Hello,

We supply drive modules to builders of automated guided vehicles and mobile manipulators, who fit them under their own chassis. We need a differential drive wheel unit: two driven wheels side by side that move the vehicle, and steer by turning the whole unit beneath it when their speeds differ. We expect to take 300 a year.

Each unit carries 150 kg. At floor joints one wheel may briefly take all of it. Supply is 48 V, with 400 W of motor power for each wheel. Each wheel must give 21 N m rated and 60 N m peak, and the unit must reach 0.7 m/s. Rated torque at full speed is needed for at most a third of the time; the rest is level rolling.

Space is short. From floor to mounting face we have 120 mm, and the unit must turn inside a 190 mm circle. Nothing but the wheels may come within 5 mm of the floor. Please stay under 6 kg.

The unit must turn at least 120 degrees each way from straight ahead, and a steering fault must not be able to tear its cables. It hangs from six M4 screws on a 35 mm circle. The cables go up through a 25 mm opening in the middle of that circle, and above it there is room for about 1 m of slack in each. The vehicle's own steering encoder has a pinion of module 1, 20 degrees, which must be able to run on the turning part.

The servo drives sit in the vehicle, one for each motor. They read A, B, index and absolute angle over RS-422.

The vehicles work indoors on painted floors, among dust and splashes. Motors and gears need IP54, and the tyres must not leave marks. Tyres wear, so our customers must be able to change a wheel with hand tools and without opening the gears.

Regards

**Design reasoning**

## What the floor does to the unit

The payload is 1,500 N. With 48 N of own weight, 1,548 N stands on the wheels: 774 N each, or all of it on one at a floor joint.

- **Traction.** With the load shared and a grip of 0.7, a tyre slips at 774 × 0.7 × 0.0425 = 23 N m. The 60 N m peak is of use only when one wheel carries nearly everything and grips at 0.9: 1,548 × 0.9 × 0.0425 = 59 N m.
- **Tilting at the swivel.** One loaded wheel, 58 mm off centre, tilts the swivel bearing with 1,548 × 0.058 = 90 N m. If that wheel skids sideways at a grip of 0.7, the force acts 101.5 mm below the bearing in the same plane and adds 1,084 N × 0.1015 = 110 N m. Together that is 200 N m.
- **Steering.** At rated torque the wheels turn the unit with 21 / 0.0425 × 0.116 = 57 N m. Scrub of two tyres with 28 mm of flat width takes about 2 × 0.7 × 774 × 0.028 / 4 = 8 N m. No steering motor is needed.

## Fitting two motors inside a 190 mm circle

| Question | Chosen | Rejected, and why |
|---|---|---|
| Motor position | One ahead of the axle, one behind, each reaching across the middle | Back to back on the axle: each side moves out by 47 − 24.5 = 22.5 mm, and the circle grows from 170 to 211 mm |
| Reduction | Spur stage beside the wheel, planetary stage in it | One planetary stage of 26.5:1 with a 12-tooth sun needs a 306-tooth ring, 214 mm across at module 0.7 |
| Spur stage | Pinion, idler, gear | A direct pair over the 41.6 mm to the motor needs a gear of 33 mm pitch radius; its housing would hang under 4 mm above the floor |
| Swivel | One crossed roller bearing, 25 × 80 × 12 | Two 12 mm ball bearings stacked: 119.5 mm high before any clamping, and 200 N m over 12 mm loads each with 17 kN |
| Cables | Loose loop and a hard stop | A slip ring: 120 degrees each way does not call for endless turning |

But for the spacers that tie them together, the two drives are the same, turned 180 degrees about the swivel axis. Each motor is 47 mm long in the 49 mm between the gear cases. The motors stand 22 mm apart, and the cables rise in that gap.

## From 4,500 rpm to the wheel

The motor is a frameless kit, 56 mm across with a 20 mm stack, giving 0.85 N m rated and about 2.4 N m peak. The ratio is 53/14 × (1 + 72/12) = 26.5. At 94% efficiency the wheel gets 21.2 and 59.8 N m at 170 rpm, which is 0.76 m/s on an 85 mm wheel.

All gears in the drives are module 0.7. At peak the pinion's teeth carry 2.4 / 0.0049 = 490 N. The sun gets 9.1 N m, so each of three planets carries 9.1 / 0.0042 / 3 = 720 N. Over a 9 mm face and with a form factor of about 3, the root stress is 720 / (9 × 0.7) × 3 = 340 MPa, a case for carburised 16MnCr5. A profile shift of 0.3 keeps the 12-tooth sun free of undercut.

The sun does not float. The ring sleeve is therefore centred on a 52 h7 spigot, which is held within 0.02 mm of the sun's outer bearing seat. How unevenly the planets still share the load has to be worked out.

## Keeping the load off the teeth

Two 6808 bearings straddle the planets, 17.2 mm apart, and the wheel's middle lies between them. With one wheel loaded and pulling at its peak of 60 / 0.0425 = 1,412 N, √(1,548² + 1,412²) = 2,095 N acts on it: the outer bearing takes 2,095 × 11 / 17.2 = 1,340 N and the inner one 755 N. A sideways skid at a grip of 0.7 would add a couple of 1,084 × 42.5 / 17.2 = 2.7 kN between them. With 1.0 kN of wheel load the outer one then carries 3.7 kN, about its static rating, and the inner one takes the 1.1 kN of thrust: this must be checked with the maker's figures, and a stronger bearing fitted if it falls short. The gears carry torque only.

The wheels also try to splay the gear cases. The wheel load acts 29.5 mm outside the plate's screws, and the tie between the cases lies 54.5 mm below the plate: 1,548 × 29.5 / 54.5 = 840 N of pull. Two lapped spacers take it. A sideways skid loads this frame further, which is to be tested. Their lap is tightened only after the dowelled top plate has set both axles in line.

## The swivel and its stop

The bearing's outer ring sits in a 90-tooth, module 1 ring gear, on which the vehicle's encoder runs. Six M3 screws on a 67 mm circle pass through both into the 10 mm plate. Tilting pulls the worst one with 2 × 200 / (6 × 0.0335) = 2.0 kN.

Under the inner ring a steel dog meets a lug inside the ring gear after 135 degrees each way. It uses the ring's six M3 threads, so the six M4 threads stay free for the vehicle.

## Materials and processes at 300 a year

At 300 units the housings are milled from solid; a casting would still need every seat machined.

| Pieces | Material | Process | What it asks of the shape |
|---|---|---|---|
| Top plate, gear cases and covers, motor housings, end shields, encoder caps | 6061-T6, anodised | Milled | Shaft seats open to one side, for one set-up |
| Spacers | 6061-T6, anodised | Sawn bar, milled lap | Constant section |
| Hub caps | 6061-T6, anodised | Turned | Recess turned round the boss |
| Pinion, idler and its pin, driven gear, sun shaft, planets | 16MnCr5 | Turned, carburised, ground; toothed pieces hobbed | Run-out beside the teeth |
| Rotor shaft, carrier and plate, wheel hub | 42CrMo4 | Turned, carrier also milled; bearing seats ground | Seats in line |
| Ring sleeve | 42CrMo4 | Turned, broached, ground | Tooth roots inside the bearing seats |
| Ring gear, stop dog | C45 | Turned, milled; gear hobbed | – |
| Magnet holder | Brass | Turned | – |
| Tread | TPU | Injected onto the hub | Gate and parting line off the running face |
| Cable anchor | PA12 | Nylon powder printing | – |
| Gasket | Gasket paper | Laser cut | – |
| Encoder board | FR4 | Etched, placed | Sockets on the back |

Motor kits, bearings, seals, planet pins, dowels, keys, screws and plugs are bought.

## Four cables through one bore

Each motor has a power and an encoder cable, 7 mm thick. They leave on the seam between end shield and cap, so no wire passes through the cap. An anchor bar in the plate holds them. Above it 800 mm lie in a loose loop: 135 degrees over 0.8 m is 169 degrees a metre, against the cable's 180. The bundle is at most 20 mm across in a 23 mm bore. The plugs are passed through one at a time.

## Building and servicing it

1. Build each motor, set its encoder's zero, test it, then fit the cap.
2. Bolt motor and spacer to the gear case, put in the gears, close the cover and add the reducer.
3. Slide the drives together, fit the plate on its four dowels, then tighten the lap from beneath.
4. Fit the cable anchor, ring gear and swivel bearing with its dog, then the wheels.

A wheel comes off with one M3 and six M5 screws. The reducer stays shut behind its seal.

## Check against the brief

| Target | Verdict |
|---|---|
| 150 kg, one wheel loaded | To be tested; the ratings of the swivel bearing for 200 N m and of the wheel bearings for a skid must be confirmed with their makers |
| 21 and 60 N m | Rated: 21.2 calculated, to be tested. Peak: missed by 0.2 at 59.8; the motor kit must give 2.41 N m, not 2.4 |
| 48 V, 400 W for each wheel | Met: 0.85 N m at 4,500 rpm |
| 0.7 m/s | Met: 0.76, until the tyre wears to 79 mm |
| Rated torque a third of the time | To be tested; estimated at 40% |
| 120 mm height | Met: 107.5 |
| 190 mm circle | Met: 170, at the tyres' outer edges |
| 5 mm above the floor | Met: 9.5 at the reducer's flange, 18 at the cases; 6.5 at the flange on a tyre worn to 79 mm |
| 6 kg | About 4.9 estimated; to be weighed |
| 120 degrees each way, cables safe | Angle met: 135; the hard stop's hold against a blow is to be tested |
| Six M4 on 35 mm, encoder pinion | Met: six M4 threads at 17.5 mm radius; ring gear of module 1, 20 degrees |
| RS-422 signals | To be tested; the encoder board's circuit is not drawn here |
| IP54, no marks on the floor | To be tested |
| Wheel change | Met: seven screws from outside, by hex key, with the reducer shut |

Limits that you have yet to agree to:

- The bridge is rigid, so an uneven floor unloads one wheel.
- There is no holding brake. A vehicle that parks on slopes needs one on its load wheels; please tell us whether any will.
- The closed motors cannot hold rated torque continuously.
- The swivel stop has no buffer. The controller should end each turn short of it, but a steering fault can drive the lug into the dog at full speed. That blow must be worked out for dog, lug and M3 screws, and a buffer added if they cannot take it.
- The bore has no liner. The vehicle has to lead the cables up straight through a bush.

design.py (build123d, millimetres) builds the pieces and their assembly, and ends with product, the parts list, where each made piece names the folder of its shop programs. Its other words: bodies: what moves as one, the first standing still; joins: how the copies of a body hold; joints: a tree, each at 0 in the pose drawn; flexible: thin and springy; stops: copies that meet at the end of a range; couples: gears, screws, belts and cables; rolls: how it runs on the floor; cables: drawn only; order: each copy with the way it comes from, and how far; show: about six seconds of the product at work; stands: false if it is held, hung or bolted down; mounted: what a wall, door or bench holds; along: threaded on before the wire is fixed; part_of: the larger machine; in_place: wound, tied or threaded where it sits; carries: the load of its use; yearly: how many are made in a year; spec: the ratings, loads, sizes and flows of such a product; drives: what moves each axis; tools: tool points with their payload; tolerances: datums, sizes and fits that matter, by piece. Part 1 of 3:

FILE: design.py
"""AGV differential drive wheel unit: two 48 V servo drives with hub reducers under a hollow swivel bearing."""

import math

from build123d import *


def polar(radius, angle, centre=(0, 0)):
    return (centre[0] + radius * math.cos(math.radians(angle)), centre[1] + radius * math.sin(math.radians(angle)))


def ring_of(radius, count, start=0):
    return [polar(radius, start + 360 * k / count) for k in range(count)]


# ---------------------------------------------------------------- standard sizes
PITCH = {2.5: 0.45, 3: 0.5, 4: 0.7, 5: 0.8}
TAP_DRILL = {2.5: 2.05, 3: 2.5, 4: 3.3, 5: 4.2}
CLEARANCE = {2.5: 2.7, 3: 3.4, 4: 4.5, 5: 5.5}
COUNTERBORE = {3: (6, 3.2), 4: (8, 4.5)}  # diameter, depth
COUNTERSINK = {3: 6.72, 4: 8.96, 5: 11.2}  # ISO 10642 heads
DRILL_POINT = 140
REAM_STOCK, REAM_RUN_OUT = 0.2, 0.6
LEAD_IN = 0.3
FIT, SEAT_GRIP, PRESS_GRIP = 0.03, 0.008, 0.025  # a pilot's play; interference of a k5 bearing seat, and of a press fit
SHRINK_GRIP, CUP_GRIP = 0.09, 0.012  # the stator in its housing, an N6 seat for a drawn cup
SHANK_GRIP, ROTOR_GRIP = 0.03, 0.035  # the pinion in its shaft and the rotor on it, both in H7 bores: these fits alone carry the motor's torque
SEAT_POSITION = 0.02  # tolerance of the spigots and seats that set a shaft in line
LIP_SQUEEZE, RIM_SQUEEZE, BOND_GAP = 0.2, 0.15, 0.05
DOWEL_D, DOWEL_L, DOWEL_DEPTH = 3, 8, 4.2
UNDERSIZE, OVERSIZE = 0.02, 0.03  # reamers for a pin's fast end and for its free end
DOWEL_FAST, DOWEL_FREE = DOWEL_D - UNDERSIZE, DOWEL_D + OVERSIZE
WHEEL_BEARING = (40, 52, 7)  # 6808: bore, outside, width
SUN_INNER_BEARING = (8, 16, 4)  # 618/8
SUN_OUTER_BEARING = (12, 18, 4)  # 6701
FRONT_BEARING = (12, 28, 8)  # 6001
REAR_BEARING = (8, 16, 5)  # 688
OUTPUT_SEAL = (45, 52, 4)  # G45x52x4
MOTOR_SEAL = (12, 18, 3)  # G12x18x3
PIN_D, NEEDLE_D, NEEDLE_PLAY = 6, 10, 0.03  # h5 pins in HK06 drawn cups
PIN_FAST, PIN_FREE, NEEDLE_SEAT = PIN_D - UNDERSIZE, PIN_D + UNDERSIZE, NEEDLE_D - CUP_GRIP
IDLER_CAGE = (12, 15, 8)  # needle roller and cage assembly, between the hardened pin and the idler's own bore
THRUST_D, IDLER_THRUST_D, THRUST_T, THRUST_PLAY = 12, 18, 0.5, 0.1
KEY_W, KEY_L, KEY_SEAT, KEYWAY_TO = 3, 6, 1.8, 6.4  # DIN 6885 A

# ---------------------------------------------------------------- gears
MODULE, PRESSURE_ANGLE, SHIFT, BACKLASH = 0.7, 20, 0.3, 0.04
PINION_TEETH, IDLER_TEETH, DRIVEN_TEETH = 14, 30, 53
SUN_TEETH, PLANET_TEETH, RING_TEETH, PLANETS = 12, 30, 72, 3
SPUR_W, IDLER_W, PLANET_W, RING_TIP_D = 7, IDLER_CAGE[2], 9, 48.9
PLANET_R = MODULE * (SUN_TEETH + PLANET_TEETH) / 2
HUB_RATIO = 1 + RING_TEETH / SUN_TEETH

# ---------------------------------------------------------------- one drive
# A drive's frame has its origin amid the axle, z outward along it, y up and x toward its motor. _U is a place along z.
WHEEL_D, WHEEL_W, WHEEL_U, TREAD_CHAMFER, TREAD_BLEND = 85, 34, 41, 2.5, 1.5
AXLE_Z = WHEEL_D / 2
CASE_U, CASE_T, GASKET_T, COVER_T = 24.5, 8, 0.3, 7.2
COVER_U = CASE_U + CASE_T + GASKET_T
HOUSING_NOSE, HOUSING_TAIL, HOUSING_TOP, HOUSING_BOTTOM = 72, -24.5, 38, -24.5
NOSE_R, TAIL_R, NOSE_CHAMFER = 4, 3, 4
MOTOR_AT = (41, 7)

# Gear room
CASE_ROOM_DEPTH = 3.2
SPUR_ROOM, IDLER_ROOM = (width + 2 * (THRUST_T + THRUST_PLAY) for width in (SPUR_W, IDLER_W))
COVER_ROOM_DEPTH, COVER_IDLER_DEPTH = (room - CASE_ROOM_DEPTH - GASKET_T for room in (SPUR_ROOM, IDLER_ROOM))
ROOM_U = COVER_U - GASKET_T - CASE_ROOM_DEPTH
SPUR_U = ROOM_U + THRUST_T + THRUST_PLAY
DRIVEN_ROOM_R, IDLER_ROOM_R, PINION_ROOM_R, ROOM_BLEND = 20.2, 11.8, 7, 2
PINION_SPAN, DRIVEN_SPAN = MODULE * (PINION_TEETH + IDLER_TEETH) / 2, MODULE * (IDLER_TEETH + DRIVEN_TEETH) / 2
MOTOR_SPAN = math.hypot(*MOTOR_AT)
IDLER_ANGLE = math.degrees(math.atan2(MOTOR_AT[1], MOTOR_AT[0]) - math.acos((DRIVEN_SPAN**2 + MOTOR_SPAN**2 - PINION_SPAN**2) / (2 * DRIVEN_SPAN * MOTOR_SPAN)))
IDLER_AT = polar(DRIVEN_SPAN, IDLER_ANGLE)
IDLER_PIN_ENDS = (2.2, 2.8)  # in the case, in the cover
CASE_FLOOR, SUN_END_PLAY = 1, 0.3
CASE_RELIEF_D, CASE_RELIEF = 13, 0.2  # clears the bearing's inner ring
COVER_SCREWS = [polar(20.5, angle, MOTOR_AT) for angle in (30, 110, 270, 330)]
COVER_DOWELS = [(53, -19.5), (-19, 32.5)]

# The two spacers, which lap over each other between the drives
SPACER_W, SPACER_H, SPACER_R, SPACER_THREAD = 20, 16, 0.5, 9
LAP_STEP, LAP_TIP = 12.5, -11.5
LAP_SCREWS = [(x, u) for x in (-5, 5) for u in (-6, 6)]
SPACER_Y = HOUSING_BOTTOM + SPACER_H / 2
SPACER_SCREWS = [(-5.2, -13.8), (5.2, -13.8)]
SPACER_DOWELS = [(-6.5, -20.5), (6.5, -20.5)]
SPACER_DOWEL_DEPTH = 3.2  # in the case; the rest of the dowel is in the spacer

# Hub reducer
SLEEVE_U, SLEEVE_D, SLEEVE_BODY_L, SLEEVE_NOSE_D, SLEEVE_L = 41.5, 66, 25, 54.2, 30.4
SPIGOT_H, SPIGOT_BORE, COVER_BOSS_D, COVER_LIP, COVER_HOLE_D = 1.8, 46, 20.4, 1, 15.5
SPIGOT_D, SPIGOT_LIMITS = WHEEL_BEARING[1] - 0.01, [-0.02, 0.01]  # 52 h7: the sun doesn't float, so this spigot centres the planets on it
SLEEVE_SCREW_R = 30
SLEEVE_SCREWS = [polar(SLEEVE_SCREW_R, angle) for angle in (55, 90, 135, 225, 315)]
SLEEVE_DOWEL = polar(SLEEVE_SCREW_R, 112.5)
RING_U, RING_W = 50.5, PLANET_W + 2 * (THRUST_T + THRUST_PLAY)
PLANET_U = RING_U + THRUST_T + THRUST_PLAY
CARRIER_END_PLAY = 0.1
CARRIER_L, SHOULDER_D, SHOULDER_L, POST_D, POST_BORE, PLANET_ROOM_R = 22, 43, 0.2, 39.6, 20, 11.6  # a short shoulder keeps the seal's land under the lip through the end play
CARRIER_PLATE_T, CARRIER_PLATE_BORE, CARRIER_THREAD = 8.2, 21.4, 6
PLANET_PIN_L, PIN_IN_PLATE, PIN_END_PLAY = 22, 5, 0.2  # the pins are shut in by blind holes
PLANET_POINTS = ring_of(PLANET_R, PLANETS)
CARRIER_SCREWS = ring_of(15.8, PLANETS, 60)
OUTPUT_SEAL_U = SLEEVE_U + SLEEVE_L - OUTPUT_SEAL[2]
SUN_NECK_D, SUN_TAPER, SUN_COLLAR_D, SUN_ROOT, DRIVEN_BORE = 6.8, 2.2, 13.5, 0.5, 10

# Wheel
RIM_D, RIM_BORE, WEB_T, BOSS_D, BOSS_H = 72, 67.5, 2.5, 43, 1.5
RIM_GROOVES, RIM_GROOVE_W, RIM_GROOVE_DEPTH, RIM_KNURL = (3, 28), 3, 0.8, (7, 21)  # they key the tread
WHEEL_PILOT_D, WHEEL_PILOT_H, WHEEL_THREAD = 18, 2.7, 7.3
WHEEL_SCREWS = ring_of(15.5, 6, 30)
HUB_CAP_D, HUB_CAP_H = 46, 3.5
HUB_CAP_GAP, HUB_CAP_BOSS_D, HUB_CAP_THREAD = 0.2, 12, 6.2

# Motor: standard 60 flange with a 50 pilot and 4 holes on a 70 circle. Its z is 0 on the flange face, the body lies below.
MOTOR_W, FLANGE_T, FLANGE_R, PILOT_D, PILOT_H = 60, 5, 4, 50, 1.9
MOTOR_SCREWS = ring_of(35, 4, 45)
FLUTE_FROM, FLUTE_R, LOBE_R, SEAM = 20, 4.75, 3, 0.3
HOUSING_L, SHIELD_T, ENCODER_CAP_T = 28.5, 6, 12.5
TIE_SCREWS = [(x, y) for x in (-16.5, 16.5) for y in (-26, 26)]
TIE_NOTCH_R, TIE_NOTCH_DEPTH, TIE_THREAD = 3.6, 4.5, 7
SPRING_WASHER, WASHER_SLIT = (5.1, 9.2, 1.2), 0.6  # DIN 127 B5
LABEL_L, LABEL_W, LABEL_T, LABEL_R, LABEL_END = 36, 22, 0.1, 1.5, 41.5
# Inside the motor
STATOR_D, STATOR_BORE, STACK_L, STACK_Z, COIL_H, COIL_D, COIL_BORE, SLOTS = 56, 36, 20, -7, 3, 52.5, 38.5, 12
STATOR_SEAT = STATOR_D - SHRINK_GRIP
ROTOR_D, ROTOR_BORE, ROTOR_COLLAR_D = 35, 14, 16
COIL_ROOM_D, FRONT_WALL, FRONT_BOSS_D, FRONT_SEAT_Z = 53.6, 3.4, 32, 1.5
CROWN_H, SEAL_BOSS_D, SEAL_BOSS_H, BOSS_PLAY = 2.4, 21, 4.7, 0.4  # the bearing's boss and the seal's stand out of the pilot, into the gear case
SHAFT_NOSE, SHAFT_TAIL, SHAFT_SHOULDER_D = 4.8, -34, 10  # the ground nose reaches past the seal's lip
PINION_SHANK_D, PINION_SHANK_L, PINION_WAIST_D, PINION_NECK_D = 7, 19, 6.6, 8.2
SHIELD_SPIGOT_H, SHIELD_ROOM_DEPTH, REAR_BOSS_D, SHIELD_HOLE_D = 1.3, 3, 22, 12
SHIELD_SPIGOT_D = STATOR_D - 0.04  # h7; a slip fit in the housing's bore as the shrunk-in stator has widened it
WAVE_WASHER = (12, 15.8, 0.5)
CAP_ROOM_D, CAP_FLOOR, CAP_PILOT_D, CAP_PILOT_H = 52, 2, 51.85, 1
LEAD_HOLE_AT, LEAD_HOLE_D, LEAD_BUSH_BORE, LEAD_BUSH_FLANGE = (-21, -8), 5, 4, (6.5, 0.8)
MAGNET_D, MAGNET_T, HOLDER_D, HOLDER_L, STEM_D, STEM_L = 6, 2.5, 8, 4.5, 4, 4.5
BOARD_D, BOARD_FLAT, BOARD_T, BOARD_Z, POST_BOSS_D, BOARD_THREAD = 43, -19, 1.6, -40.7, 6, 5.2
BOARD_SCREWS = [polar(17.5, angle) for angle in (0, 115, 245)]
# Cable outlet, toward the other motor: end shield and cap each hold half of it
OUTLET_END, OUTLET_TOP, OUTLET_BOTTOM, OUTLET_WALL, OUTLET_ROOF, OUTLET_R = -51.5, 9, -13.5, 2, 11, 3.2
OUTLET_HOLES, CABLE_WAY_D, CABLE_WAY_R = (-35.5, -45.5), 7.4, 3
CABLE_D, GROMMET_D, GROMMET_L, GROMMET_SEAT_L = 7, 9, 7, 6  # the shut seat squeezes the grommet's wall from 1.3 to 1
PHASE_LEAD_D, SENSOR_LEAD_D, RIBBON_T, LEAD_BEND = 1.6, 0.6, 1, 6  # PTFE wires; the encoder's twelve cores lie as one flat strand
CABLE_SOCKET, SENSOR_SOCKET, SOCKET_H = (2.5, 0), (-15, -7.5), 2  # their mouths, on the board's back

# ---------------------------------------------------------------- plate and swivel
PLATE_Z, PLATE_T = AXLE_Z + HOUSING_TOP, 10
PLATE_HALF_W, PLATE_HALF_L, PLATE_WAIST, PLATE_KNEE, PLATE_STEP, PLATE_RAMP, PLATE_R, PLATE_EDGE = 39.5, 68.5, 38, 20.5, 31.5, 3, 1, 0.4
TIP_Y, CASE_SCREW_U, COVER_SCREW_U, PLATE_THREAD = 60, 28.5, 36.4, 7.6
INNER_SCREW_Y, PLATE_DOWEL_Y = (-9, 9), (0, 50)  # two dowels in each gear case set both axles in line
PLATE_BORE, PLATE_RECESS_D, PLATE_RECESS = 28, 50, 6
GEAR_Z = PLATE_Z + PLATE_T
GEAR_MODULE, GEAR_TEETH, GEAR_W, GEAR_HUB_H, GEAR_PHASE = 1, 90, 6, 3, 2
GEAR_SEAT_H, GEAR_SPIGOT_H, GEAR_BORE, GEAR_RELIEF_D, GEAR_RELIEF = 5, 2, 45, 54, 0.5
GEAR_DOWEL = polar(33.5, 90)
SWIVEL_BORE, SWIVEL_D, SWIVEL_T = 25, 80, 12
SWIVEL_Z = GEAR_Z + GEAR_SEAT_H
SWIVEL_SCREWS, SWIVEL_COUNTERBORE = ring_of(33.5, 6), (6.5, 3.3)
SWIVEL_SEAL, RACE_D, RACE_GAP = (46.8, 53.2, 1.5), 50, 0.2
VEHICLE_R, VEHICLE_PHASE = 17.5, 12
VEHICLE_M4, VEHICLE_M3 = ring_of(VEHICLE_R, 6, VEHICLE_PHASE), ring_of(VEHICLE_R, 6, VEHICLE_PHASE + 30)
GREASE_HOLE_D, GREASE_ANGLES, PLUG_PIN_D, PLUG_PIN_AT = 2, (-89, -28), 3, polar(33.5, -28)
SWIVEL_RANGE, STOP_WAY_D, STOP_WAY_FLOOR, LUG_R = 135, 61, 1, 1.6
DOG_SPAN, DOG_D, DOG_T, DOG_PLAY = 40, 60, 3.4, 0.3
DOG_FROM = VEHICLE_PHASE + 60 - DOG_SPAN / 2
DOG_HUB_D, DOG_HUB_T, DOG_SPIGOT_H, DOG_BORE, DOG_RECESS_D, DOG_RECESS = 44, 7, 2.5, 23, 27, 5
ANCHOR_L, ANCHOR_W, ANCHOR_T, ANCHOR_RIB, ANCHOR_SCREWS = 43, 9, 3, 2.4, [(-17, 0), (17, 0)]
ANCHOR_BUNDLE, ANCHOR_POST, ANCHOR_TIE_Z = 4.5, (-3, 8), 5.5
BUNDLE, TIE_W, TIE_T, TIE_BITE, TIE_HEAD = 4, 2.5, 1.1, 0.2, (3.8, 4.6, 4)  # BUNDLE: half the pitch of the four cables
TIE_AT, TIE_LEAN, BEND_AT, BEND_LEAN = (9.4, 0, 118.5), 28, (33, 0, 142.5), 56
PLUG_D, PLUG_L = 14.5, 46  # M12 cable plug; like the power plug it passes the swivel's bore beside three cables
POWER_PIN_D, POWER_PIN_R, POWER_LOBE_R, POWER_PLUG_L = 3.5, 3.3, 3.9, 32
# A loose loop in the vehicle makes 800 of free cable, which a full turn to the stop twists by about 170 degrees a metre
LOOP_AT, LOOP_R, LOOP_RISE, LOOP_TAIL, PLUG_SPREAD = (130, 0, 178), 90, 22, 85, 8.5


# ================================================================ helpers
def chamfered(profile):
    """The corners of a half section (r, z), where a third number is the chamfer at that corner."""
    points = []
    for before, corner, after in zip(profile[-1:] + profile[:-1], profile, profile[1:] + profile[:1]):
        if len(corner) == 2:
            points.append(corner)
            continue
        for other in (before, after):
            share = corner[2] / math.dist(corner[:2], other[:2])
            points.append(tuple(a + (b - a) * share for a, b in zip(corner[:2], other[:2])))
    return points


def half_section(profile):
    return Face(Wire.make_polygon([(r, 0, z) for r, z in chamfered(profile)]))


def tube_profile(bore, outside, width, edge=LEAD_IN):
    return [(r, z, edge) if edge else (r, z) for r, z in ((bore / 2, 0), (outside / 2, 0), (outside / 2, width), (bore / 2, width))]


def point_length(d):
    return d / 2 / math.tan(math.radians(DRILL_POINT / 2))


def hole_tool(steps, mouth=0.0):
    """What a blind hole takes away below z = 0: (diameter, depth) steps, a chamfered mouth and the drill's point."""
    profile, top = [(0, 0), (steps[0][0] / 2 + mouth, 0)], mouth
    for d, depth in steps:
        profile += [(d / 2, -top), (d / 2, -depth)]
        top = depth
    profile.append((0, -top - point_length(steps[-1][0])))
    return Solid.revolve(half_section(list(dict.fromkeys(profile))), 360, Axis.Z)


def tapped_hole(d, depth):
    return hole_tool([(d, depth), (TAP_DRILL[d], depth + 2 * PITCH[d])])


def reamed_hole(d, depth):
    return hole_tool([(d, depth), (round(d) - REAM_STOCK, depth + REAM_RUN_OUT)], LEAD_IN)


def on_top(points, z):
    return [Location((x, y, z)) for x, y in points]


def from_below(points, z):
    return [Location((x, y, z), (180, 0, 0)) for x, y in points]


def from_edge(points, y):
    """Places (x, z) on a face that looks along +y."""
    return [Location((x, y, z), (-90, 0, 0)) for x, z in points]


def tip_radius(teeth, shift, module=MODULE):
    return module * (teeth / 2 + 1 + shift)


def involute_flank(module, teeth, shift, thinning, root, tip):
    """(radius, half the tooth's angle) from root to tip."""
    alpha = math.radians(PRESSURE_ANGLE)
    base = module * teeth / 2 * math.cos(alpha)
    involute = lambda a: math.tan(a) - a
    half = (math.pi / 2 + 2 * shift * math.tan(alpha) - thinning / module) / teeth + involute(alpha)
    start = max(root, base)
    radii = [start + (tip - start) * share for share in (0, 0.12, 0.35, 0.65, 1)]
    return [(r, math.degrees(half - involute(math.acos(base / r)))) for r in radii]


def gear_outline(teeth, shift, module=MODULE, thinning=BACKLASH, root=None, tip=None, phase=0):
    """An involute spur gear with a tooth at the angle phase."""
    tip = tip or tip_radius(teeth, shift, module)
    root = root or module * (teeth / 2 - 1.25 + shift)
    flank = involute_flank(module, teeth, shift, thinning, root, tip)
    foot, edges = flank[0][1], []
    for k in range(teeth):
        mid, step = phase + 360 * k / teeth, 360 / teeth
        rising = [Vector(*polar(r, mid - a)) for r, a in flank]
        falling = [Vector(*polar(r, mid + a)) for r, a in reversed(flank)]
        edges += [Edge.make_spline(rising), Edge.make_three_point_arc(rising[-1], polar(tip, mid), falling[0]), Edge.make_spline(falling)]
        if flank[0][0] > root:
            edges += [Edge.make_line(polar(root, mid - foot), rising[0]), Edge.make_line(falling[-1], polar(root, mid + foot))]
        edges.append(Edge.make_three_point_arc(polar(root, mid + foot), polar(root, mid + step / 2), polar(root, mid + step - foot)))
    return Face(Wire(edges))


def tooth_gaps(teeth, shift, z, module=MODULE, phase=0):
    """All that lies outside the teeth, at height z."""
    rim = Wire.make_circle(tip_radius(teeth, shift, module) + 1)
    return Pos(0, 0, z) * Face(rim, [gear_outline(teeth, shift, module, phase=phase).outer_wire()])


def meshing_angle(angle, teeth, other_teeth, toward):
    """The turn of a gear that meshes with one turned by angle, lying in the direction toward from it."""
    return toward + 180 + 180 / other_teeth - (angle - toward) * teeth / other_teeth


# ================================================================ plate and swivel
TIP_SCREWS = [(s * u, s * TIP_Y) for s in (-1, 1) for u in (CASE_SCREW_U, COVER_SCREW_U)]
INNER_SCREWS = [(s * CASE_SCREW_U, y) for s in (-1, 1) for y in INNER_SCREW_Y]
PLATE_DOWELS = [(s * CASE_SCREW_U, s * y) for s in (-1, 1) for y in PLATE_DOWEL_Y]


def plate_outline():
    half = [(-PLATE_WAIST, PLATE_RAMP - PLATE_STEP), (-PLATE_HALF_W, -PLATE_STEP), (-PLATE_HALF_W, -PLATE_HALF_L), (-CASE_U, -PLATE_HALF_L), (PLATE_WAIST, -PLATE_KNEE)]
    with BuildSketch() as outline:
        Polygon(*half, *[(-x, -y) for x, y in half], align=None)
        fillet(outline.vertices().filter_by(lambda v: abs(v.Y) > TIP_Y or abs(v.Y) < PLATE_KNEE + 1), PLATE_R)
    return outline.sketch


def tip_slots():
    """One open counterbore takes both screws of a tip."""
    with BuildSketch() as slots:
        for s in (-1, 1):
            with Locations((s * COVER_SCREW_U, s * TIP_Y)):
                SlotCenterToCenter(2 * (COVER_SCREW_U - CASE_SCREW_U), COUNTERBORE[4][0])
    return slots.sketch


def make_top_plate():
    with BuildPart() as plate:
        extrude(plate_outline(), PLATE_T)
        chamfer(plate.edges().group_by(Axis.Z)[-1], PLATE_EDGE)
        extrude(Pos(0, 0, PLATE_T) * tip_slots(), -COUNTERBORE[4][1], mode=Mode.SUBTRACT)
        with Locations((0, 0, PLATE_T)):
            CounterBoreHole(PLATE_BORE / 2, PLATE_RECESS_D / 2, PLATE_RECESS)
        chamfer(plate.edges().filter_by(GeomType.CIRCLE).filter_by(lambda e: e.radius > PLATE_BORE / 2 - 1).group_by(Axis.Z)[-1], LEAD_IN)
        with Locations(on_top(TIP_SCREWS, PLATE_T)):
            Hole(CLEARANCE[4] / 2)
        with Locations(on_top(INNER_SCREWS, PLATE_T)):
            CounterBoreHole(CLEARANCE[4] / 2, COUNTERBORE[4][0] / 2, COUNTERBORE[4][1])
        with Locations(on_top(SWIVEL_SCREWS + ANCHOR_SCREWS, PLATE_T)):
            Hole(3 / 2)
        for d, places in ((DOWEL_FAST, on_top([GEAR_DOWEL], PLATE_T)), (DOWEL_FREE, from_below(PLATE_DOWELS, 0))):
            with Locations(places):
                add(reamed_hole(d, DOWEL_DEPTH), mode=Mode.SUBTRACT)
    return plate.part


GEAR_TIP_R = tip_radius(GEAR_TEETH, 0, GEAR_MODULE)
RING_GEAR_PROFILE = [
    (GEAR_BORE / 2, -GEAR_SPIGOT_H, LEAD_IN), ((PLATE_RECESS_D - FIT) / 2, -GEAR_SPIGOT_H, LEAD_IN), ((PLATE_RECESS_D - FIT) / 2, 0),
    (SWIVEL_D / 2, 0, LEAD_IN), (SWIVEL_D / 2, GEAR_HUB_H), (GEAR_TIP_R, GEAR_HUB_H), (GEAR_TIP_R, GEAR_HUB_H + GEAR_W),
    ((SWIVEL_D + FIT) / 2, GEAR_HUB_H + GEAR_W, 0.5), ((SWIVEL_D + FIT) / 2, GEAR_SEAT_H), (GEAR_RELIEF_D / 2, GEAR_SEAT_H),
    (GEAR_RELIEF_D / 2, GEAR_SEAT_H - GEAR_RELIEF), (GEAR_BORE / 2, GEAR_SEAT_H - GEAR_RELIEF)]


def wedge(start, end):
    return Face(Wire.make_polygon([(0, 0), polar(GEAR_BORE, start), polar(GEAR_BORE, end)]))


def stop_way():
    """The stop dog's way round the ring gear's bore."""
    with BuildSketch() as way:
        Circle(STOP_WAY_D / 2)
        add(wedge(DOG_FROM + DOG_SPAN + SWIVEL_RANGE, DOG_FROM + 360 - SWIVEL_RANGE), mode=Mode.SUBTRACT)
        Circle(GEAR_BORE / 2)
        fillet(way.vertices().filter_by(lambda v: v.Y < -1), LUG_R)
    return way.sketch


def dog_outline():
    with BuildSketch() as outline:
        Circle(DOG_D / 2)
        add(wedge(DOG_FROM, DOG_FROM + DOG_SPAN), mode=Mode.INTERSECT)
        Circle(DOG_HUB_D / 2)
        fillet(outline.vertices().filter_by(lambda v: v.Y > 1), LUG_R)
    return outline.sketch


STOP_DOG_PROFILE = [
    (DOG_BORE / 2, DOG_SPIGOT_H, LEAD_IN), ((SWIVEL_BORE - FIT) / 2, DOG_SPIGOT_H, LEAD_IN), ((SWIVEL_BORE - FIT) / 2, 0), (DOG_HUB_D / 2, 0), (DOG_HUB_D / 2, -DOG_PLAY),
    (DOG_D / 2, -DOG_PLAY), (DOG_D / 2, -DOG_PLAY - DOG_T), (DOG_HUB_D / 2, -DOG_PLAY - DOG_T), (DOG_HUB_D / 2, -DOG_HUB_T, LEAD_IN),
    (DOG_RECESS_D / 2, -DOG_HUB_T, LEAD_IN), (DOG_RECESS_D / 2, DOG_RECESS - DOG_HUB_T), (DOG_BORE / 2, DOG_RECESS - DOG_HUB_T, 0.5)]


def make_stop_dog():
    """A ring under the bearing's inner ring, whose dog meets the ring gear's lug and keeps the cables from winding up.
    Its spigot takes the blow's side force."""
    with BuildPart() as dog:
        revolve(half_section(STOP_DOG_PROFILE), Axis.Z)
        extrude(dog_outline(), DOG_HUB_T, both=True, mode=Mode.INTERSECT)
        with Locations(from_below(VEHICLE_M3, -DOG_HUB_T)):
            CounterBoreHole(CLEARANCE[3] / 2, COUNTERBORE[3][0] / 2, COUNTERBORE[3][1])
    return dog.part


def make_ring_gear():
    with BuildPart() as gear:
        revolve(half_section(RING_GEAR_PROFILE), Axis.Z)
        extrude(tooth_gaps(GEAR_TEETH, 0, GEAR_HUB_H, GEAR_MODULE, GEAR_PHASE), GEAR_W, dir=(0, 0, 1), mode=Mode.SUBTRACT)
        extrude(Pos(0, 0, STOP_WAY_FLOOR) * stop_way(), GEAR_SEAT_H, dir=(0, 0, 1), mode=Mode.SUBTRACT)
        with Locations(on_top(SWIVEL_SCREWS, GEAR_SEAT_H)):
            Hole(CLEARANCE[3] / 2)
        with Locations(on_top([GEAR_DOWEL], GEAR_SEAT_H)):
            Hole(DOWEL_FREE / 2)
    return gear.part


def make_swivel_outer_ring():
    bore, seat, depth = (RACE_D + RACE_GAP) / 2, SWIVEL_SEAL[1] / 2, SWIVEL_SEAL[2]
    with BuildPart() as ring:
        revolve(half_section([(seat, 0), (SWIVEL_D / 2, 0, 0.6), (SWIVEL_D / 2, SWIVEL_T, 0.6), (seat, SWIVEL_T),
                              (seat, SWIVEL_T - depth), (bore, SWIVEL_T - depth), (bore, depth), (seat, depth)]), Axis.Z)
        with Locations(on_top(SWIVEL_SCREWS, SWIVEL_T)):
            CounterBoreHole(CLEARANCE[3] / 2, SWIVEL_COUNTERBORE[0] / 2, SWIVEL_COUNTERBORE[1])
        # Grease holes, and the pin that locks the rollers' filling plug
        with Locations([Rot(0, 0, angle) * Location((SWIVEL_D / 2, 0, SWIVEL_T / 2), (0, 90, 0)) for angle in GREASE_ANGLES]):
            add(hole_tool([(GREASE_HOLE_D, 3)]), mode=Mode.SUBTRACT)
        with BuildSketch(Plane.XY.offset(SWIVEL_T)), Locations(PLUG_PIN_AT):
            Circle(PLUG_PIN_D / 2 + LEAD_IN)
            Circle(PLUG_PIN_D / 2 - LEAD_IN, mode=Mode.SUBTRACT)
        extrude(amount=-0.5, mode=Mode.SUBTRACT)
    return ring.part


def make_swivel_inner_ring():
    race, seat, depth = (RACE_D - RACE_GAP) / 2, SWIVEL_SEAL[0] / 2, SWIVEL_SEAL[2] + RACE_GAP
    with BuildPart() as ring:
        revolve(half_section([(SWIVEL_BORE / 2, 0, 0.6), (seat, 0), (seat, depth), (race, depth), (race, SWIVEL_T - depth),
                              (seat, SWIVEL_T - depth), (seat, SWIVEL_T), (SWIVEL_BORE / 2, SWIVEL_T, 0.6)]), Axis.Z)
        for d, points in ((4, VEHICLE_M4), (3, VEHICLE_M3)):
            with Locations(on_top(points, SWIVEL_T)):
                CounterSinkHole(d / 2, d / 2 + d / 10, counter_sink_angle=90)
    return ring.part


def make_swivel_seal():
    with BuildPart() as seal:
        revolve(half_section(tube_profile(SWIVEL_SEAL[0] - 2 * LIP_SQUEEZE, SWIVEL_SEAL[1], SWIVEL_SEAL[2] - LEAD_IN, 0)), Axis.Z)
    return seal.part


CORNERS = [(x, y) for x in (-1, 1) for y in (-1, 1)]
TIE_R = CABLE_D / 2 - TIE_BITE


def make_cable_anchor():
    """A bar that is dropped between the four cables once they are through the plate."""
    reach = 2 * (ANCHOR_BUNDLE + TIE_R)
    with BuildPart() as anchor:
        with BuildSketch():
            SlotOverall(ANCHOR_L, ANCHOR_W)
        extrude(amount=ANCHOR_T)
        with BuildSketch(Plane.XY.offset(ANCHOR_POST[0])):
            Rectangle(ANCHOR_RIB, reach)
            Rectangle(reach, ANCHOR_RIB)
            Rectangle(2 * ANCHOR_BUNDLE, 2 * ANCHOR_BUNDLE)
        extrude(amount=ANCHOR_POST[1] - ANCHOR_POST[0])
        with GridLocations(2 * ANCHOR_BUNDLE, 2 * ANCHOR_BUNDLE, 2, 2):
            Hole(CABLE_D / 2)
        with Locations(on_top(ANCHOR_SCREWS, ANCHOR_T)):
            CounterSinkHole(CLEARANCE[3] / 2, COUNTERSINK[3] / 2, counter_sink_angle=90)
    return anchor.part


def make_cable_tie(bundle, head_from, head_angle):
    """Round four cables at twice bundle's pitch."""
    inside = 2 * (bundle + TIE_R)
    with BuildPart() as tie:
        with BuildSketch():
            RectangleRounded(inside + 2 * TIE_T, inside + 2 * TIE_T, TIE_R + TIE_T)
            RectangleRounded(inside, inside, TIE_R, mode=Mode.SUBTRACT)
        extrude(amount=TIE_W / 2, both=True)
        with BuildPart() as head, Locations(Location(polar(TIE_R + TIE_HEAD[0] / 2 + 0.1, head_angle, head_from), head_angle)):
            Box(*TIE_HEAD)
            fillet(head.edges(), 1)
    return tie.part


def make_encoder_plug():
    """M12 cable plug: boot, coupling nut, and a keyed insert with twelve pins. The cable enters at z = 0."""
    r, nut = PLUG_D / 2, PLUG_L - 18
    with BuildPart() as plug:
        revolve(half_section([(0, 0), (CABLE_D / 2 + 1, 0), (r - 0.5, 12), (r - 0.5, nut), (r, nut, 0.3), (r, nut + 9, 0.5), (6, nut + 9),
                              (6, PLUG_L, 0.5), (5, PLUG_L), (5, PLUG_L - 7), (0, PLUG_L - 7)]), Axis.Z)
        with BuildSketch(Plane.XY.offset(PLUG_L - 7)):
            with Locations(ring_of(3, 9) + ring_of(1.1, 3)):
                Circle(0.3)
            with Locations((0, 4.7)):
                Rectangle(1.4, 1.4)
        extrude(amount=6)
    return plug.part


def make_power_plug():
    """Three-cornered motor plug: boot, and a keyed shroud round three pins. The cable enters at z = 0."""
    boot, shroud, wall = 10, 8, 0.9
    with BuildPart() as plug:
        Cone(CABLE_D / 2 + 1, CABLE_D / 2 + 2, boot, align=(Align.CENTER, Align.CENTER, Align.MIN))
        for lobe, z, height, mode in ((POWER_LOBE_R, boot, POWER_PLUG_L - boot, Mode.ADD), (POWER_LOBE_R - wall, POWER_PLUG_L - shroud, shroud, Mode.SUBTRACT)):
            with BuildSketch(Plane.XY.offset(z)):
                RegularPolygon(POWER_PIN_R, 3)
                offset(amount=lobe)
            extrude(amount=height, mode=mode)
        with BuildSketch(Plane.XY.offset(POWER_PLUG_L - shroud)):
            with PolarLocations(POWER_PIN_R, 3):
                Circle(POWER_PIN_D / 2)
            with Locations((wall - POWER_PIN_R / 2 - POWER_LOBE_R, 0)):
                Rectangle(1.4, 1.4)
        extrude(amount=shroud - 1)
    return plug.part


# ================================================================ gear housing
FLANGE_SCREWS = [(MOTOR_AT[0] + x, MOTOR_AT[1] + y) for x, y in MOTOR_SCREWS]
CASE_TOP_SCREWS = [(x, CASE_SCREW_U - CASE_U) for x in (TIP_Y, *INNER_SCREW_Y)]
CASE_TOP_DOWELS = [(x, CASE_SCREW_U - CASE_U) for x in PLATE_DOWEL_Y]
COVER_TOP_SCREW = (TIP_Y, COVER_SCREW_U - COVER_U)
PILOT_DEPTH, CROWN_DEPTH = PILOT_H + 0.1, CROWN_H + 0.1
CROWN_ROOM_D, SEAL_ROOM_D = FRONT_BOSS_D + BOSS_PLAY, SEAL_BOSS_D + BOSS_PLAY
COVER_FLANGE_Z = SLEEVE_U - COVER_U
COVER_SEAT_Z = COVER_FLANGE_Z + SPIGOT_H - COVER_LIP


def housing_outline():
    with BuildSketch() as outline:
        with Locations((HOUSING_TAIL, HOUSING_BOTTOM)):
            Rectangle(HOUSING_NOSE - HOUSING_TAIL, HOUSING_TOP - HOUSING_BOTTOM, align=Align.MIN)
        fillet(outline.vertices().group_by(Axis.X)[-1], NOSE_R)
        fillet(outline.vertices().group_by(Axis.X)[0], TAIL_R)
    return outline.sketch


def gear_room():
    rooms = (((0, 0), DRIVEN_ROOM_R), (IDLER_AT, IDLER_ROOM_R), (MOTOR_AT, PINION_ROOM_R))
    with BuildSketch() as room:
        for centre, radius in rooms:
            with Locations(centre):
                Circle(radius)
        cusps = room.vertices().filter_by(lambda v: sum(abs(math.dist((v.X, v.Y), centre) - radius) < 0.01 for centre, radius in rooms) == 2)
        fillet(cusps, ROOM_BLEND)
    return room.sketch


def make_gear_case():
    floor = CASE_T - CASE_ROOM_DEPTH
    seat = SUN_INNER_BEARING[1] / 2
    with BuildPart() as case:
        extrude(housing_outline(), CASE_T)
        extrude(Pos(0, 0, floor) * gear_room(), CASE_ROOM_DEPTH, mode=Mode.SUBTRACT)
        # Seat of the sun shaft's inner bearing
        revolve(half_section([(0, CASE_FLOOR - CASE_RELIEF), (CASE_RELIEF_D / 2, CASE_FLOOR - CASE_RELIEF), (CASE_RELIEF_D / 2, CASE_FLOOR), (seat, CASE_FLOOR),
                              (seat, floor - LEAD_IN), (seat + LEAD_IN, floor), (0, floor)]), Axis.Z, mode=Mode.SUBTRACT)
        # Motor face
        with Locations(from_below([MOTOR_AT], 0)):
            CounterBoreHole(SEAL_ROOM_D / 2, PILOT_D / 2, PILOT_DEPTH, floor)
            Hole(CROWN_ROOM_D / 2, CROWN_DEPTH)
        chamfer(case.edges().filter_by(GeomType.CIRCLE).filter_by(lambda e: abs(e.radius - PILOT_D / 2) < 0.01).sort_by(Axis.Z)[0], LEAD_IN)
        for d, points in ((5, FLANGE_SCREWS), (3, COVER_SCREWS + SLEEVE_SCREWS), (DOWEL_FAST, COVER_DOWELS), (PIN_FAST, [IDLER_AT])):
            with Locations(on_top(points, CASE_T)):
                Hole(d / 2)
        # Spacer
        with Locations(on_top(SPACER_SCREWS, floor)):
            CounterSinkHole(CLEARANCE[4] / 2, COUNTERSINK[4] / 2, floor, counter_sink_angle=90)
        with Locations(from_below(SPACER_DOWELS, 0)):
            add(reamed_hole(DOWEL_FREE, SPACER_DOWEL_DEPTH), mode=Mode.SUBTRACT)
        # Top plate
        with Locations(from_edge(CASE_TOP_SCREWS, HOUSING_TOP)):
            add(tapped_hole(4, PLATE_THREAD), mode=Mode.SUBTRACT)
        with Locations(from_edge(CASE_TOP_DOWELS, HOUSING_TOP)):
            add(reamed_hole(DOWEL_FAST, DOWEL_DEPTH), mode=Mode.SUBTRACT)
    return case.part


def gasket_outline():
    with BuildSketch() as outline:
        add(housing_outline())
        add(gear_room(), mode=Mode.SUBTRACT)
        with Locations(COVER_SCREWS + SLEEVE_SCREWS + COVER_DOWELS):
            Circle(CLEARANCE[3] / 2, mode=Mode.SUBTRACT)
        # Room for the motor screws' tips
        with Locations(FLANGE_SCREWS):
            Circle(5 / 2, mode=Mode.SUBTRACT)
    return outline.sketch


def make_gasket():
    with BuildPart() as gasket:
        extrude(gasket_outline(), GASKET_T)
    return gasket.part


def make_gear_cover():
    top, spigot, seat = COVER_FLANGE_Z, SPIGOT_D / 2, SUN_OUTER_BEARING[1] / 2
    with BuildPart() as cover:
        extrude(housing_outline(), COVER_T)
        with BuildSketch(Plane.XZ):
            Polygon((HOUSING_NOSE, COVER_T - NOSE_CHAMFER), (HOUSING_NOSE, COVER_T), (HOUSING_NOSE - NOSE_CHAMFER, COVER_T), align=None)
        extrude(amount=HOUSING_TOP, both=True, mode=Mode.SUBTRACT)
        # Flange and spigot for the ring sleeve, and the bearing's boss
        revolve(half_section([(0, COVER_T), (SLEEVE_D / 2, COVER_T), (SLEEVE_D / 2, top), (spigot, top), (spigot, top + SPIGOT_H, LEAD_IN),
                              (SPIGOT_BORE / 2, top + SPIGOT_H), (SPIGOT_BORE / 2, top), (COVER_BOSS_D / 2, top),
                              (COVER_BOSS_D / 2, top + SPIGOT_H), (0, top + SPIGOT_H)]), Axis.Z)
        extrude(gear_room(), COVER_ROOM_DEPTH, mode=Mode.SUBTRACT)
        with Locations(IDLER_AT):
            Hole(IDLER_ROOM_R, COVER_IDLER_DEPTH)
        revolve(half_section([(0, COVER_ROOM_DEPTH), (seat + LEAD_IN, COVER_ROOM_DEPTH), (seat, COVER_ROOM_DEPTH + LEAD_IN), (seat, COVER_SEAT_Z),
                              (COVER_HOLE_D / 2, COVER_SEAT_Z), (COVER_HOLE_D / 2, top + SPIGOT_H), (0, top + SPIGOT_H)]), Axis.Z, mode=Mode.SUBTRACT)
        with Locations(on_top(COVER_SCREWS, COVER_T)):
            CounterBoreHole(CLEARANCE[3] / 2, COUNTERBORE[3][0] / 2, COUNTERBORE[3][1], COVER_T)
        for d, points in ((CLEARANCE[3], SLEEVE_SCREWS), (PIN_FREE, [IDLER_AT])):
            with Locations(on_top(points, top)):
                Hole(d / 2)
        for d, places in ((DOWEL_FREE, from_below(COVER_DOWELS, 0)), (DOWEL_FAST, on_top([SLEEVE_DOWEL], top))):
            with Locations(places):
                add(reamed_hole(d, DOWEL_DEPTH), mode=Mode.SUBTRACT)
        with Locations(from_edge([COVER_TOP_SCREW], HOUSING_TOP)):
            add(tapped_hole(4, PLATE_THREAD), mode=Mode.SUBTRACT)
    return cover.part


def spacer_outline():
    with BuildSketch() as outline, Locations((0, SPACER_Y)):
        RectangleRounded(SPACER_W, SPACER_H, SPACER_R)
    return outline.sketch


SPACER_DOWEL_IN = DOWEL_L - SPACER_DOWEL_DEPTH + 0.4
LAP_PLACES = [Location((x, HOUSING_BOTTOM, u), (90, 0, 0)) for x, u in LAP_SCREWS]


def lapped_bar(cut_away):
    """A spacer with the holes for its gear case; cut_away aligns the half of the tongue that goes."""
    with BuildPart() as bar:
        extrude(Pos(0, 0, LAP_TIP) * spacer_outline(), CASE_U - LAP_TIP)
        with Locations((0, SPACER_Y, LAP_TIP)):
            Box(SPACER_W, SPACER_H, LAP_STEP - LAP_TIP, align=(Align.CENTER, cut_away, Align.MIN), mode=Mode.SUBTRACT)
        with Locations(on_top(SPACER_SCREWS, CASE_U)):
            add(tapped_hole(4, SPACER_THREAD), mode=Mode.SUBTRACT)
        with Locations(on_top(SPACER_DOWELS, CASE_U)):
            add(reamed_hole(DOWEL_FAST, SPACER_DOWEL_IN), mode=Mode.SUBTRACT)
    return bar.part


def make_upper_spacer():
    """Takes the wheels' splay below the axle. The lap floats until the top plate has set both drives, and is then screwed from beneath."""
    with BuildPart() as spacer:
        add(lapped_bar(Align.MAX))
        with Locations(LAP_PLACES):
            Hole(4 / 2, SPACER_H)
    return spacer.part


def make_lower_spacer():
    with BuildPart() as spacer:
        add(lapped_bar(Align.MIN))
        with Locations(LAP_PLACES):
            CounterBoreHole(CLEARANCE[4] / 2, COUNTERBORE[4][0] / 2, COUNTERBORE[4][1], SPACER_H)
    return spacer.part


# ================================================================ motor
FRONT_BEARING_Z = FRONT_SEAT_Z - FRONT_BEARING[2]
REAR_BEARING_Z = -HOUSING_L - REAR_BEARING[2]
REAR_SEAT_DEPTH = REAR_BEARING[2] + WAVE_WASHER[2]
ENCODER_CAP_Z = -HOUSING_L - SHIELD_T


def flange_outline():
    with BuildSketch() as outline:
        RectangleRounded(MOTOR_W, MOTOR_W, FLANGE_R)
    return outline.sketch


def motor_outline(outlet=False):
    """The square body, fluted at its corners for the flange screws; end shield and cap have the cable outlet too."""
    with BuildSketch() as outline:
        Rectangle(MOTOR_W, MOTOR_W)
        with GridLocations(MOTOR_W, MOTOR_W, 2, 2):
            RectangleRounded(MOTOR_W - 2 * FLUTE_FROM, MOTOR_W - 2 * FLUTE_FROM, FLUTE_R, mode=Mode.SUBTRACT)
        fillet(outline.vertices().filter_by(lambda v: max(abs(v.X), abs(v.Y)) > MOTOR_W / 2 - 0.01), LOBE_R)
        if outlet:
            with Locations((OUTLET_END, OUTLET_BOTTOM)):
                Rectangle(-OUTLET_END, OUTLET_TOP - OUTLET_BOTTOM, align=Align.MIN)
            fillet(outline.vertices().filter_by(lambda v: abs(v.X + MOTOR_W / 2) < 0.01 and round(v.Y, 2) in (OUTLET_BOTTOM, OUTLET_TOP)), OUTLET_R)
            fillet(outline.vertices().group_by(Axis.X)[0], 1)
    return outline.sketch


def make_motor_housing():
    pilot, seal, seat = (PILOT_D - FIT) / 2, MOTOR_SEAL[1] / 2, FRONT_BEARING[1] / 2
    with BuildPart() as housing:
        extrude(motor_outline(), -HOUSING_L)
        chamfer(housing.edges().group_by(Axis.Z)[0], SEAM)
        extrude(flange_outline(), -FLANGE_T)
        revolve(half_section([(0, 0), (pilot, 0), (pilot, PILOT_H, LEAD_IN), (FRONT_BOSS_D / 2, PILOT_H), (FRONT_BOSS_D / 2, CROWN_H),
                              (SEAL_BOSS_D / 2, CROWN_H), (SEAL_BOSS_D / 2, SEAL_BOSS_H, LEAD_IN), (0, SEAL_BOSS_H)]), Axis.Z)
        # Seats of seal, front bearing and stator
        revolve(half_section([(0, SEAL_BOSS_H), (seal + LEAD_IN, SEAL_BOSS_H), (seal, SEAL_BOSS_H - LEAD_IN), (seal, FRONT_SEAT_Z), (seat, FRONT_SEAT_Z), (seat, FRONT_BEARING_Z, LEAD_IN),
                              (FRONT_BOSS_D / 2, FRONT_BEARING_Z), (FRONT_BOSS_D / 2, -FRONT_WALL), (COIL_ROOM_D / 2, -FRONT_WALL), (COIL_ROOM_D / 2, STACK_Z),
                              (STATOR_SEAT / 2, STACK_Z), (STATOR_SEAT / 2, LEAD_IN - HOUSING_L), (STATOR_SEAT / 2 + LEAD_IN, -HOUSING_L), (0, -HOUSING_L)]), Axis.Z, mode=Mode.SUBTRACT)
        with Locations(MOTOR_SCREWS):
            Hole(CLEARANCE[5] / 2)
        with Locations(from_below(TIE_SCREWS, -HOUSING_L)):
            add(tapped_hole(3, TIE_THREAD), mode=Mode.SUBTRACT)
    return housing.part


POST_END = BOARD_Z + HOUSING_L
GROMMET_Y = OUTLET_TOP - OUTLET_ROOF / 2
CABLE_WAYS = ((CABLE_WAY_D, OUTLET_ROOF + 2 * OUTLET_R), (GROMMET_D, GROMMET_SEAT_L))  # diameter, length between the round ends


def cable_ways():
    """The two cables' ways through the outlet's roof, each widened to a seat that shuts its grommet in. Their axes lie on the seam, z = 0."""
    with BuildPart() as ways:
        for d, length in CABLE_WAYS:
            with BuildPart() as way:
                with Locations(from_edge([(x, 0) for x in OUTLET_HOLES], GROMMET_Y)):
                    Cylinder(d / 2, length + 2 * CABLE_WAY_R)
                fillet(way.edges().filter_by(GeomType.CIRCLE), CABLE_WAY_R)
    return ways.part


def make_end_shield():
    """Its z is 0 on the face that meets the housing."""
    spigot, seat, back = SHIELD_SPIGOT_D / 2, REAR_BEARING[1] / 2, -SHIELD_T - CAP_PILOT_H
    with BuildPart() as shield:
        extrude(motor_outline(outlet=True), -SHIELD_T)
        add(Pos(0, 0, -SHIELD_T) * cable_ways(), mode=Mode.SUBTRACT)
        # Spigots for housing and cap, and the board's posts
        revolve(half_section([(0, back), (CAP_PILOT_D / 2, back, LEAD_IN), (CAP_PILOT_D / 2, -SHIELD_T), (spigot, -SHIELD_T),
                              (spigot, SHIELD_SPIGOT_H, LEAD_IN), (0, SHIELD_SPIGOT_H)]), Axis.Z)
        with BuildSketch(Plane.XY.offset(back)), Locations(BOARD_SCREWS):
            Circle(POST_BOSS_D / 2)
        extrude(amount=POST_END - back)
        # Room for the coils, and the rear bearing's seat
        revolve(half_section([(0, SHIELD_SPIGOT_H), (COIL_ROOM_D / 2, SHIELD_SPIGOT_H), (COIL_ROOM_D / 2, -SHIELD_ROOM_DEPTH), (REAR_BOSS_D / 2, -SHIELD_ROOM_DEPTH),
                              (REAR_BOSS_D / 2, 0), (seat, 0, LEAD_IN), (seat, -REAR_SEAT_DEPTH), (SHIELD_HOLE_D / 2, -REAR_SEAT_DEPTH),
                              (SHIELD_HOLE_D / 2, back), (0, back)]), Axis.Z, mode=Mode.SUBTRACT)
        for d, points in ((CLEARANCE[3], TIE_SCREWS), (LEAD_HOLE_D, [LEAD_HOLE_AT])):
            with Locations(points):
                Hole(d / 2)
        with Locations(from_below(BOARD_SCREWS, POST_END)):
            add(tapped_hole(2.5, BOARD_THREAD), mode=Mode.SUBTRACT)
    return shield.part


def cap_room():
    """Room for the encoder, and the way from there to the cable outlet."""
    low = OUTLET_BOTTOM + OUTLET_WALL
    with BuildSketch() as room:
        Circle(CAP_ROOM_D / 2)
        for end, top in ((OUTLET_END + OUTLET_WALL, OUTLET_TOP - OUTLET_ROOF), (OUTLET_WALL - MOTOR_W / 2, 6)):
            with Locations((end, low)):
                RectangleRounded(-end, top - low, OUTLET_R, align=Align.MIN)
    return room.sketch


def tie_notches():
    """Each tie screw's head lies in a notch that is open to the face and to the flute."""
    reach = MOTOR_W / 4
    with BuildSketch() as notches:
        for x, y in TIE_SCREWS:
            with Locations((x + math.copysign(reach / 2 - TIE_NOTCH_R, x), y + math.copysign(reach / 2 - TIE_NOTCH_R, y))):
                RectangleRounded(reach, reach, TIE_NOTCH_R)
    return notches.sketch


def make_encoder_cap():
    """No wire passes through it, so the motor is wired, zeroed and tested before it goes on. Its z is 0 on the face that meets the end shield."""
    with BuildPart() as cap:
        extrude(motor_outline(outlet=True), -ENCODER_CAP_T)
        extrude(cap_room(), CAP_FLOOR - ENCODER_CAP_T, mode=Mode.SUBTRACT)
        extrude(Pos(0, 0, -ENCODER_CAP_T) * tie_notches(), TIE_NOTCH_DEPTH, mode=Mode.SUBTRACT)
        with Locations(TIE_SCREWS):
            Hole(CLEARANCE[3] / 2)
        add(cable_ways(), mode=Mode.SUBTRACT)
    return cap.part


def make_stator():
    """Frameless twelve-slot stator; z is 0 on the stack's rear face."""
    with BuildPart() as stator:
        revolve(half_section(tube_profile(STATOR_BORE, STATOR_D, STACK_L)), Axis.Z)
        with BuildSketch(Plane.XY.offset(-COIL_H)):
            Circle(COIL_D / 2)
            Circle(COIL_BORE / 2, mode=Mode.SUBTRACT)
            with PolarLocations((COIL_D + COIL_BORE) / 4, SLOTS):
                Rectangle(COIL_D - COIL_BORE, 1, mode=Mode.SUBTRACT)
        extrude(amount=STACK_L + 2 * COIL_H)
    return stator.part


def make_rotor():
    with BuildPart() as rotor:
        revolve(half_section(tube_profile(ROTOR_BORE, ROTOR_D, STACK_L)), Axis.Z)
    return rotor.part

PINION_HOLE_L, STEM_HOLE_L = PINION_SHANK_L + 0.5, STEM_L + 0.5
FRONT_SEAT_R, ROTOR_SEAT_R, REAR_SEAT_R = (FRONT_BEARING[0] + SEAT_GRIP / 2) / 2, (ROTOR_BORE + ROTOR_GRIP) / 2, (REAR_BEARING[0] + SEAT_GRIP) / 2
ROTOR_SHAFT_PROFILE = [
    (0, SHAFT_TAIL), (REAR_SEAT_R, SHAFT_TAIL, LEAD_IN), (REAR_SEAT_R, -HOUSING_L), (SHAFT_SHOULDER_D / 2, -HOUSING_L),
    (SHAFT_SHOULDER_D / 2, 0.5 - HOUSING_L), (ROTOR_COLLAR_D / 2, 0.5 - HOUSING_L), (ROTOR_COLLAR_D / 2, STACK_Z - STACK_L), (ROTOR_SEAT_R, STACK_Z - STACK_L),
    (ROTOR_SEAT_R, FRONT_BEARING_Z, LEAD_IN), (FRONT_SEAT_R, FRONT_BEARING_Z), (FRONT_SEAT_R, SHAFT_NOSE, LEAD_IN), (0, SHAFT_NOSE)]


def make_rotor_shaft():
    with BuildPart() as shaft:
        revolve(half_section(ROTOR_SHAFT_PROFILE), Axis.Z)
        with Locations((0, 0, SHAFT_NOSE)):
            add(reamed_hole(PINION_SHANK_D, PINION_HOLE_L), mode=Mode.SUBTRACT)
        with Locations(from_below([(0, 0)], SHAFT_TAIL)):
            add(reamed_hole(STEM_D, STEM_HOLE_L), mode=Mode.SUBTRACT)
    return shaft.part


MAGNET_POCKET_D = MAGNET_D + BOND_GAP
MAGNET_HOLDER_PROFILE = [
    (0, MAGNET_T - HOLDER_L), (MAGNET_POCKET_D / 2, MAGNET_T - HOLDER_L), (MAGNET_POCKET_D / 2, -HOLDER_L, LEAD_IN), (HOLDER_D / 2, -HOLDER_L, 0.2), (HOLDER_D / 2, 0, 0.2),
    ((STEM_D - BOND_GAP) / 2, 0), ((STEM_D - BOND_GAP) / 2, STEM_L, LEAD_IN), (0, STEM_L)]


def make_magnet_holder():
    """Brass keeps the steel shaft out of the magnet's field."""
    with BuildPart() as holder:
        revolve(half_section(MAGNET_HOLDER_PROFILE), Axis.Z)
    return holder.part


def make_encoder_board():
    with BuildPart() as board:
        with BuildSketch():
            Circle(BOARD_D / 2)
            with Locations((BOARD_FLAT, 0)):
                Rectangle(BOARD_D, BOARD_D, align=(Align.MAX, Align.CENTER), mode=Mode.SUBTRACT)
            with Locations(BOARD_SCREWS):
                Circle(CLEARANCE[2.5] / 2, mode=Mode.SUBTRACT)
        extrude(amount=BOARD_T)
    return board.part


def make_lead_bush(bore, outside, length, flange_d, flange_t):
    rim = outside / 2 + RIM_SQUEEZE
    with BuildPart() as bush:
        revolve(half_section([(bore / 2, -length), (rim, -length, LEAD_IN), (rim, 0), (flange_d / 2, 0), (flange_d / 2, flange_t, 0.5), (bore / 2, flange_t)]), Axis.Z)
    return bush.part


def make_label():
    with BuildPart() as label:
        with BuildSketch():
            RectangleRounded(LABEL_W, LABEL_L, LABEL_R)
        extrude(amount=LABEL_T)
    return label.part


# ================================================================ gears
PINION_Z = SPUR_U - CASE_U - SHAFT_NOSE  # from the shoulder to the teeth
PINION_SHANK_R = (PINION_SHANK_D + SHANK_GRIP) / 2
# The shank grips before and behind the front bearing; its waist keeps the press from swelling that bearing's seat
WAIST_FROM, WAIST_TO, WAIST_TAPER = FRONT_BEARING_Z - SHAFT_NOSE, FRONT_SEAT_Z - SHAFT_NOSE, 1
PINION_PROFILE = [
    (0, -PINION_SHANK_L), (PINION_SHANK_R, -PINION_SHANK_L, 0.5), (PINION_SHANK_R, WAIST_FROM), (PINION_WAIST_D / 2, WAIST_FROM + WAIST_TAPER),
    (PINION_WAIST_D / 2, WAIST_TO - WAIST_TAPER), (PINION_SHANK_R, WAIST_TO), (PINION_SHANK_R, 0), (PINION_NECK_D / 2, 0),
    (PINION_NECK_D / 2, PINION_Z), (tip_radius(PINION_TEETH, SHIFT), PINION_Z), (tip_radius(PINION_TEETH, SHIFT), PINION_Z + SPUR_W, LEAD_IN), (0, PINION_Z + SPUR_W)]


def make_pinion():
    with BuildPart() as pinion:
        revolve(half_section(PINION_PROFILE), Axis.Z)
        extrude(tooth_gaps(PINION_TEETH, SHIFT, PINION_Z), SPUR_W, dir=(0, 0, 1), mode=Mode.SUBTRACT)
    return pinion.part


def wheel_blank(bore, teeth, shift, width):
    return tube_profile(bore, 2 * tip_radius(teeth, shift), width)


IDLER_PROFILE = wheel_blank(IDLER_CAGE[1], IDLER_TEETH, -SHIFT, IDLER_W)
PLANET_PROFILE = wheel_blank(NEEDLE_SEAT, PLANET_TEETH, -SHIFT, PLANET_W)
DRIVEN_PROFILE = [*wheel_blank(DRIVEN_BORE, DRIVEN_TEETH, SHIFT, SPUR_W)[:3], (DRIVEN_BORE / 2, SPUR_W, SUN_ROOT + 0.2)]


def make_idler():
    with BuildPart() as idler:
        revolve(half_section(IDLER_PROFILE), Axis.Z)
        extrude(tooth_gaps(IDLER_TEETH, -SHIFT, 0), IDLER_W, dir=(0, 0, 1), mode=Mode.SUBTRACT)
    return idler.part


# The idler pin's z is 0 on the gear case's floor
JOURNAL_L = IDLER_ROOM - 2 * THRUST_PLAY
IDLER_PIN_PROFILE = [
    (0, -IDLER_PIN_ENDS[0]), (PIN_D / 2, -IDLER_PIN_ENDS[0], LEAD_IN), (PIN_D / 2, 0), (IDLER_CAGE[0] / 2, 0), (IDLER_CAGE[0] / 2, JOURNAL_L, 0.2),
    (PIN_D / 2, JOURNAL_L), (PIN_D / 2, JOURNAL_L + IDLER_PIN_ENDS[1], LEAD_IN), (0, JOURNAL_L + IDLER_PIN_ENDS[1])]


def make_idler_pin():
    """The needles' inner race; its shoulders shut it in between case and cover."""
    with BuildPart() as pin:
        revolve(half_section(IDLER_PIN_PROFILE), Axis.Z)
    return pin.part


def make_planet():
    with BuildPart() as planet:
        revolve(half_section(PLANET_PROFILE), Axis.Z)
        extrude(tooth_gaps(PLANET_TEETH, -SHIFT, 0), PLANET_W, dir=(0, 0, 1), mode=Mode.SUBTRACT)
    return planet.part


def make_driven_gear():
    with BuildPart() as gear:
        revolve(half_section(DRIVEN_PROFILE), Axis.Z)
        extrude(tooth_gaps(DRIVEN_TEETH, SHIFT, 0), SPUR_W, dir=(0, 0, 1), mode=Mode.SUBTRACT)
        Box(KEYWAY_TO, KEY_W, SPUR_W, align=(Align.MIN, Align.CENTER, Align.MIN), mode=Mode.SUBTRACT)
    return gear.part


# The sun shaft's z is 0 on the driven gear's inner face
SUN_INNER_Z = CASE_U + CASE_FLOOR + SUN_INNER_BEARING[2] - SPUR_U
SUN_OUTER_Z = COVER_U + COVER_SEAT_Z - SUN_OUTER_BEARING[2] - SUN_END_PLAY - SPUR_U
SUN_Z = PLANET_U - SPUR_U
